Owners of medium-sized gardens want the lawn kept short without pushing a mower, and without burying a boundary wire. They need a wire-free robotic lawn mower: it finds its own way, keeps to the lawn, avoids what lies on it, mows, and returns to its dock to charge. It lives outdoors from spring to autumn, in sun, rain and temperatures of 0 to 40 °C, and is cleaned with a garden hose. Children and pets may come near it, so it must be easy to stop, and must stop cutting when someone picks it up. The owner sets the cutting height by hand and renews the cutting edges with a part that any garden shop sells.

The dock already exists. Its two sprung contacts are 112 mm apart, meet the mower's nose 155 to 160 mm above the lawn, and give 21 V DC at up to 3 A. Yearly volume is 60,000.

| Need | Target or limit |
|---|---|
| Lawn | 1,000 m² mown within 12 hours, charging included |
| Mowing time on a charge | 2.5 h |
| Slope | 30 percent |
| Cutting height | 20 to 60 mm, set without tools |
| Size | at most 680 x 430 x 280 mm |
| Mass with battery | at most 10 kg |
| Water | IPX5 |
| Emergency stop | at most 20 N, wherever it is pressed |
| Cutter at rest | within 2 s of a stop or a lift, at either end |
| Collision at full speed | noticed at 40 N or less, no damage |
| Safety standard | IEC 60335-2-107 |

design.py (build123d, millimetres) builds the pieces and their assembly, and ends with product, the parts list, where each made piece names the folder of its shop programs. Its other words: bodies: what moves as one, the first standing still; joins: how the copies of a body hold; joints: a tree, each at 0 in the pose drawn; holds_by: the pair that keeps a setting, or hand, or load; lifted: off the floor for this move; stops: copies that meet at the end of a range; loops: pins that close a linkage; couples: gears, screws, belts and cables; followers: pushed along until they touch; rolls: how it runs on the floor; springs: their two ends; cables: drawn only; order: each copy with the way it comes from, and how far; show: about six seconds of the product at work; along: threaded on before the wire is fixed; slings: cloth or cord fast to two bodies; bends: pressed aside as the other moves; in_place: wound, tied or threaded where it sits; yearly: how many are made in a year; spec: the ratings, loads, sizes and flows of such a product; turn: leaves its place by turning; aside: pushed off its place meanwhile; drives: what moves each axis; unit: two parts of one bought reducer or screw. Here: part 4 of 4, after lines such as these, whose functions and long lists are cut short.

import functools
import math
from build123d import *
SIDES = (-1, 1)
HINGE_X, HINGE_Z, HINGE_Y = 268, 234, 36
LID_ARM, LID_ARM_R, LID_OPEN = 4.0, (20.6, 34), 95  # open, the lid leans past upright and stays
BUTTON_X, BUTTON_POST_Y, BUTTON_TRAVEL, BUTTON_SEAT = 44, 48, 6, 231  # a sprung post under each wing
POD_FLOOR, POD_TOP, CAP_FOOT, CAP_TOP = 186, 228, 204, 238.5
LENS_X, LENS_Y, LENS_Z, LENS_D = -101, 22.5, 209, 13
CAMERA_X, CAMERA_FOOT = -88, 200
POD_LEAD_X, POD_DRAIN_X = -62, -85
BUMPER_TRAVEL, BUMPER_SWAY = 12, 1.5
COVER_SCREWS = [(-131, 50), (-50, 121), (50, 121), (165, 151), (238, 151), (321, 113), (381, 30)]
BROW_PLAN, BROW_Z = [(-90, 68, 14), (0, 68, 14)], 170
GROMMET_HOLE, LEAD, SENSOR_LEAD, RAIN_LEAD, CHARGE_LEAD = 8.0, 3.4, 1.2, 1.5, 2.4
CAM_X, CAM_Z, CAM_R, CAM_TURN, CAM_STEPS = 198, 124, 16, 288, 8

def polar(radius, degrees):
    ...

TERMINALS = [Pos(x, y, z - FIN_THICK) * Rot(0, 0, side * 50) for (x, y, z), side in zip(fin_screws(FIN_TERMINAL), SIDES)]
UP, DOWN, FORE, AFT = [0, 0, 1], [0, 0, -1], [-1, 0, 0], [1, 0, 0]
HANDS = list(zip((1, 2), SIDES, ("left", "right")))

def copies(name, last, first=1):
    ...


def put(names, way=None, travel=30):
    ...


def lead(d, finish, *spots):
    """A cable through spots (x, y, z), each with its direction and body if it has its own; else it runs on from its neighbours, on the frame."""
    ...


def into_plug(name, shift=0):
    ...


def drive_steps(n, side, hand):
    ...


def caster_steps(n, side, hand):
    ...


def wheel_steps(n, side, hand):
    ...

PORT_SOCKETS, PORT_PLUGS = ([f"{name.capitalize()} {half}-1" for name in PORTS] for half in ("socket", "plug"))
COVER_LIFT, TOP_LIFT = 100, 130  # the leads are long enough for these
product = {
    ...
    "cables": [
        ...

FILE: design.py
        lead(LEAD, "black rubber", (CAMERA_X + 8, 0, LENS_Z + 1, AFT), (POD_LEAD_X, 0, POD_FLOOR + 6, DOWN), (POD_LEAD_X, 0, POD_FLOOR - 2, DOWN), (POD_LEAD_X, -11, BROW_Z + 3, [0, -1, 0]), (-62, -66, BROW_Z + 3),
             (-62, -92, 164), (-42, -104, 162, AFT), (-24, -90, 166), (-32, -72, 182), (-28, -63, 198), *into_plug("camera")),
        *(lead(CHARGE_LEAD, colour, (*(place * Pos(11, 0, -2)).position, [*polar(1, side * 50), 0]), *run, (-104, 84 - 2 * side, 161), (-76, 84 - 2 * side, 161), (-42, 74 - 1.5 * side, 172), (-28, 63 - 1.3 * side, 196),
               *into_plug("charge", -1.3 * side)) for place, side, colour, run in zip(TERMINALS, SIDES, ("red rubber", "black rubber"), (
                   [(-143, -84, 139), (-135, -79, 154), (-123, -66, 162), (-113, -36, 161), (-111, 58, 161)], [(-143, 62, 138), (-135, 66, 153), (-122, 70, 162)]))),
    ],
    "order": [
        put("Tub-1"),
        *(step for hand in HANDS for step in (*drive_steps(*hand), *caster_steps(*hand))),
        {"group": "heat sink", "steps": [put("Comb-1"), put("Comb gasket-1", UP), put("Thermal pad-1", UP)]}, put("@heat sink", DOWN, 80), put(copies("Comb screw", 2), DOWN, 60),
        *({"group": f"arm {n}", "steps": [put(f"Lift arm-{n}"), *(put(copies("Arm bush", 4 * n + side - 1, 4 * n + side - 2), [0, side, 0], 10) for side in SIDES)]} for n in (1, 2)),
        {"group": "lift", "steps": [
            put("Motor cup-1"), put("Motor O-ring-1", UP, 115), put(["Blade motor stator-1", "Blade motor rotor-1"], UP, 130), put(copies("Motor screw", 3), DOWN), put("Height cam-1", AFT),
            put("@arm 1", AFT, 70), put("@arm 2", AFT, 70), put("Lift bracket-1", DOWN, 60),
            put(copies("Arm pin", 4), [0, -1, 0], 100), put(copies("Arm clip", 4), AFT, 15)]},
        put("@lift", UP, 140), put(copies("Bracket screw", 4), UP, 60),
        put(["Main board-1", "Navigation computer-1", *copies("Sensor board", 4)], UP, 60), put([*copies("Board screw", 4), *copies("Computer screw", 2), *copies("Sensor screw", 4)], UP, 60),
        put("Cord seal-1", UP, 60),
        {"group": "cover", "steps": [
            put("Chassis cover-1"), put(["Cover grommet-1", "Breather-1", "Knob seal-1"], UP, 50), put(copies("Sensor board", 6, 5), DOWN, 45), put(copies("Sensor screw", 6, 5), DOWN, 45),
            put(copies("Socket O-ring", 4), DOWN, 45), put(PORT_SOCKETS, DOWN, 55), put(copies("Socket nut", 4), UP),
            put("Satellite antenna-1", UP), put(copies("Antenna screw", 2), UP)]},
        # The cover is held at the top of its way while its leads are plugged into board and computer.
        put("@cover", UP, COVER_LIFT), put(copies("Cover screw", 2 * len(COVER_SCREWS)), UP, 70),
        {"group": "pod", "steps": [
            put("Pod-1"), put("Pod grommet-1", UP, 50), {"put": ["Stereo camera-1", "Lens-1", "Lens-2"], "path": [[12, 0, 0], [0, 0, 40]]}, put(copies("Camera screw", 2), UP, 40),
            put("Pod cap-1", UP, 40), put(copies("Cap screw", 2), DOWN, 55), put("Badge plate-1", UP)]},
        {"group": "panel", "steps": [
            put("Top panel-1"), put(["Keypad-1", *copies("Button spring", 2)], UP, 110), put("Stop button-1", UP, 60),
            put([*copies("Button washer", 2), *copies("Button magnet", 2)], DOWN, 60), put(copies("Button screw", 2), DOWN, 70),
            {"put": ["Lid-1"], "turn": {"at": [HINGE_X, 0, HINGE_Z], "axis": [0, 1, 0], "angle": LID_OPEN - 4}, "path": [[-27, 0, 0], [0, 0, 50]]},
            *({"put": [f"Hinge pin-{n}"], "path": [[0, -side * 6.5, 0], [0, 0, -60]]} for n, side, _ in HANDS), put(copies("Hinge screw", 4), DOWN, 60),
            put("@pod", UP, 60), put(copies("Pod screw", 2), DOWN)]},
        {"group": "top", "steps": [
            put("Shell-1"), {"put": ["Tail vent-1"], "path": [[-12, 0, 0], [0, 0, -110]]}, put([*copies("Rain electrode", 2), *copies("Fin bezel", 2)], UP), put(copies("Charging fin", 2), DOWN, 70),
            *(put(copies(name, 2), DOWN, 50) for name in ("Fin screw", "Ring terminal", "Terminal washer", "Terminal screw")), put(copies("Rain terminal", 2), DOWN, 120), put("@panel", DOWN, 160), put(copies("Panel screw", 6), DOWN, 120)]},
        # The top is held at the top of its way while the plugs of its four leads go on; their slack then lies on the cover.
        put(PORT_PLUGS, UP), put("@top", UP, TOP_LIFT), put(copies("Shell screw", 6), DOWN, 120),
        {"group": "knob", "steps": [put("Height knob-1"), put(copies("Detent spring", 2), DOWN)]},
        *({**put(names, UP), "aside": {"Lid-1": [0, 0, 200]}} for names in (copies("Detent ball", 2), "@knob", "Knob screw-1")),
        put("Bellows-1", DOWN, 70), {"put": ["Bellows clamp-1"], "in_place": "opened"}, put("Deck shield-1", DOWN), put(copies("Shield screw", 3), DOWN, 40),
        {"group": "hub", "steps": [put("Disc hub-1"), put(copies("Hub insert", 3), UP)]}, put("@hub", DOWN), put("Hub screw-1", DOWN),
        {"group": "disc", "steps": [put("Cutting disc-1"), put(copies("Blade insert", 3), UP), put(copies("Blade", 3), DOWN), put(copies("Blade screw", 3), DOWN)]}, put("@disc", DOWN), put(copies("Disc screw", 3), DOWN),
        put("Post spring-1", DOWN, 60), put("Post washer-1", DOWN, 40),
        {"group": "bumper", "steps": [put("Bumper-1"), put("Bumper frame-1", AFT, 80), put(copies("Bumper screw", 4), DOWN), put(copies("Bumper magnet", 2), UP), put(copies("Bumper spring", 2), AFT)]},
        put("@bumper", DOWN, 70), put(copies("Bumper washer", 3), DOWN, 40), put(copies("Mount screw", 3), DOWN, 50),
        put("Skirt-1", DOWN, 120), put(copies("Skirt screw", 6), DOWN, 80),
        *(step for hand in HANDS for step in wheel_steps(*hand)),
        {"group": "pack", "steps": [put("Battery-1"), put("Foam pad-1", UP)]}, put("@pack", DOWN, 70), put("Bay gasket-1", DOWN), put("Battery lid-1", DOWN), put(copies("Battery lid screw", 4), DOWN),
    ],
    "show": [
        {"move": {"lid": LID_OPEN}, "seconds": 0.8}, {"move": {"height": CAM_TURN / 2}, "seconds": 0.6}, {"move": {"height": -CAM_TURN / 4}, "seconds": 0.8}, {"move": {"lid": 0}, "seconds": 0.6},
        {"move": {"roll": 500, "spindle": 2880}, "seconds": 2.6, "steady": True}, {"move": {"bumper": BUMPER_TRAVEL, "spindle": 3120}, "seconds": 0.2},
        {"move": {"bumper": 0, "left swivel.turn": 180, "right swivel.turn": -180, "roll": 400, "spindle": 3960}, "seconds": 0.8}, {"move": {"stop": BUTTON_TRAVEL}, "seconds": 0.3},
    ],
    "spec": {"size": [608, 380, 250], "grams": 8900, "volts": 18, "watts": 36, "run_hours": 2.5, "ip": 45},
}
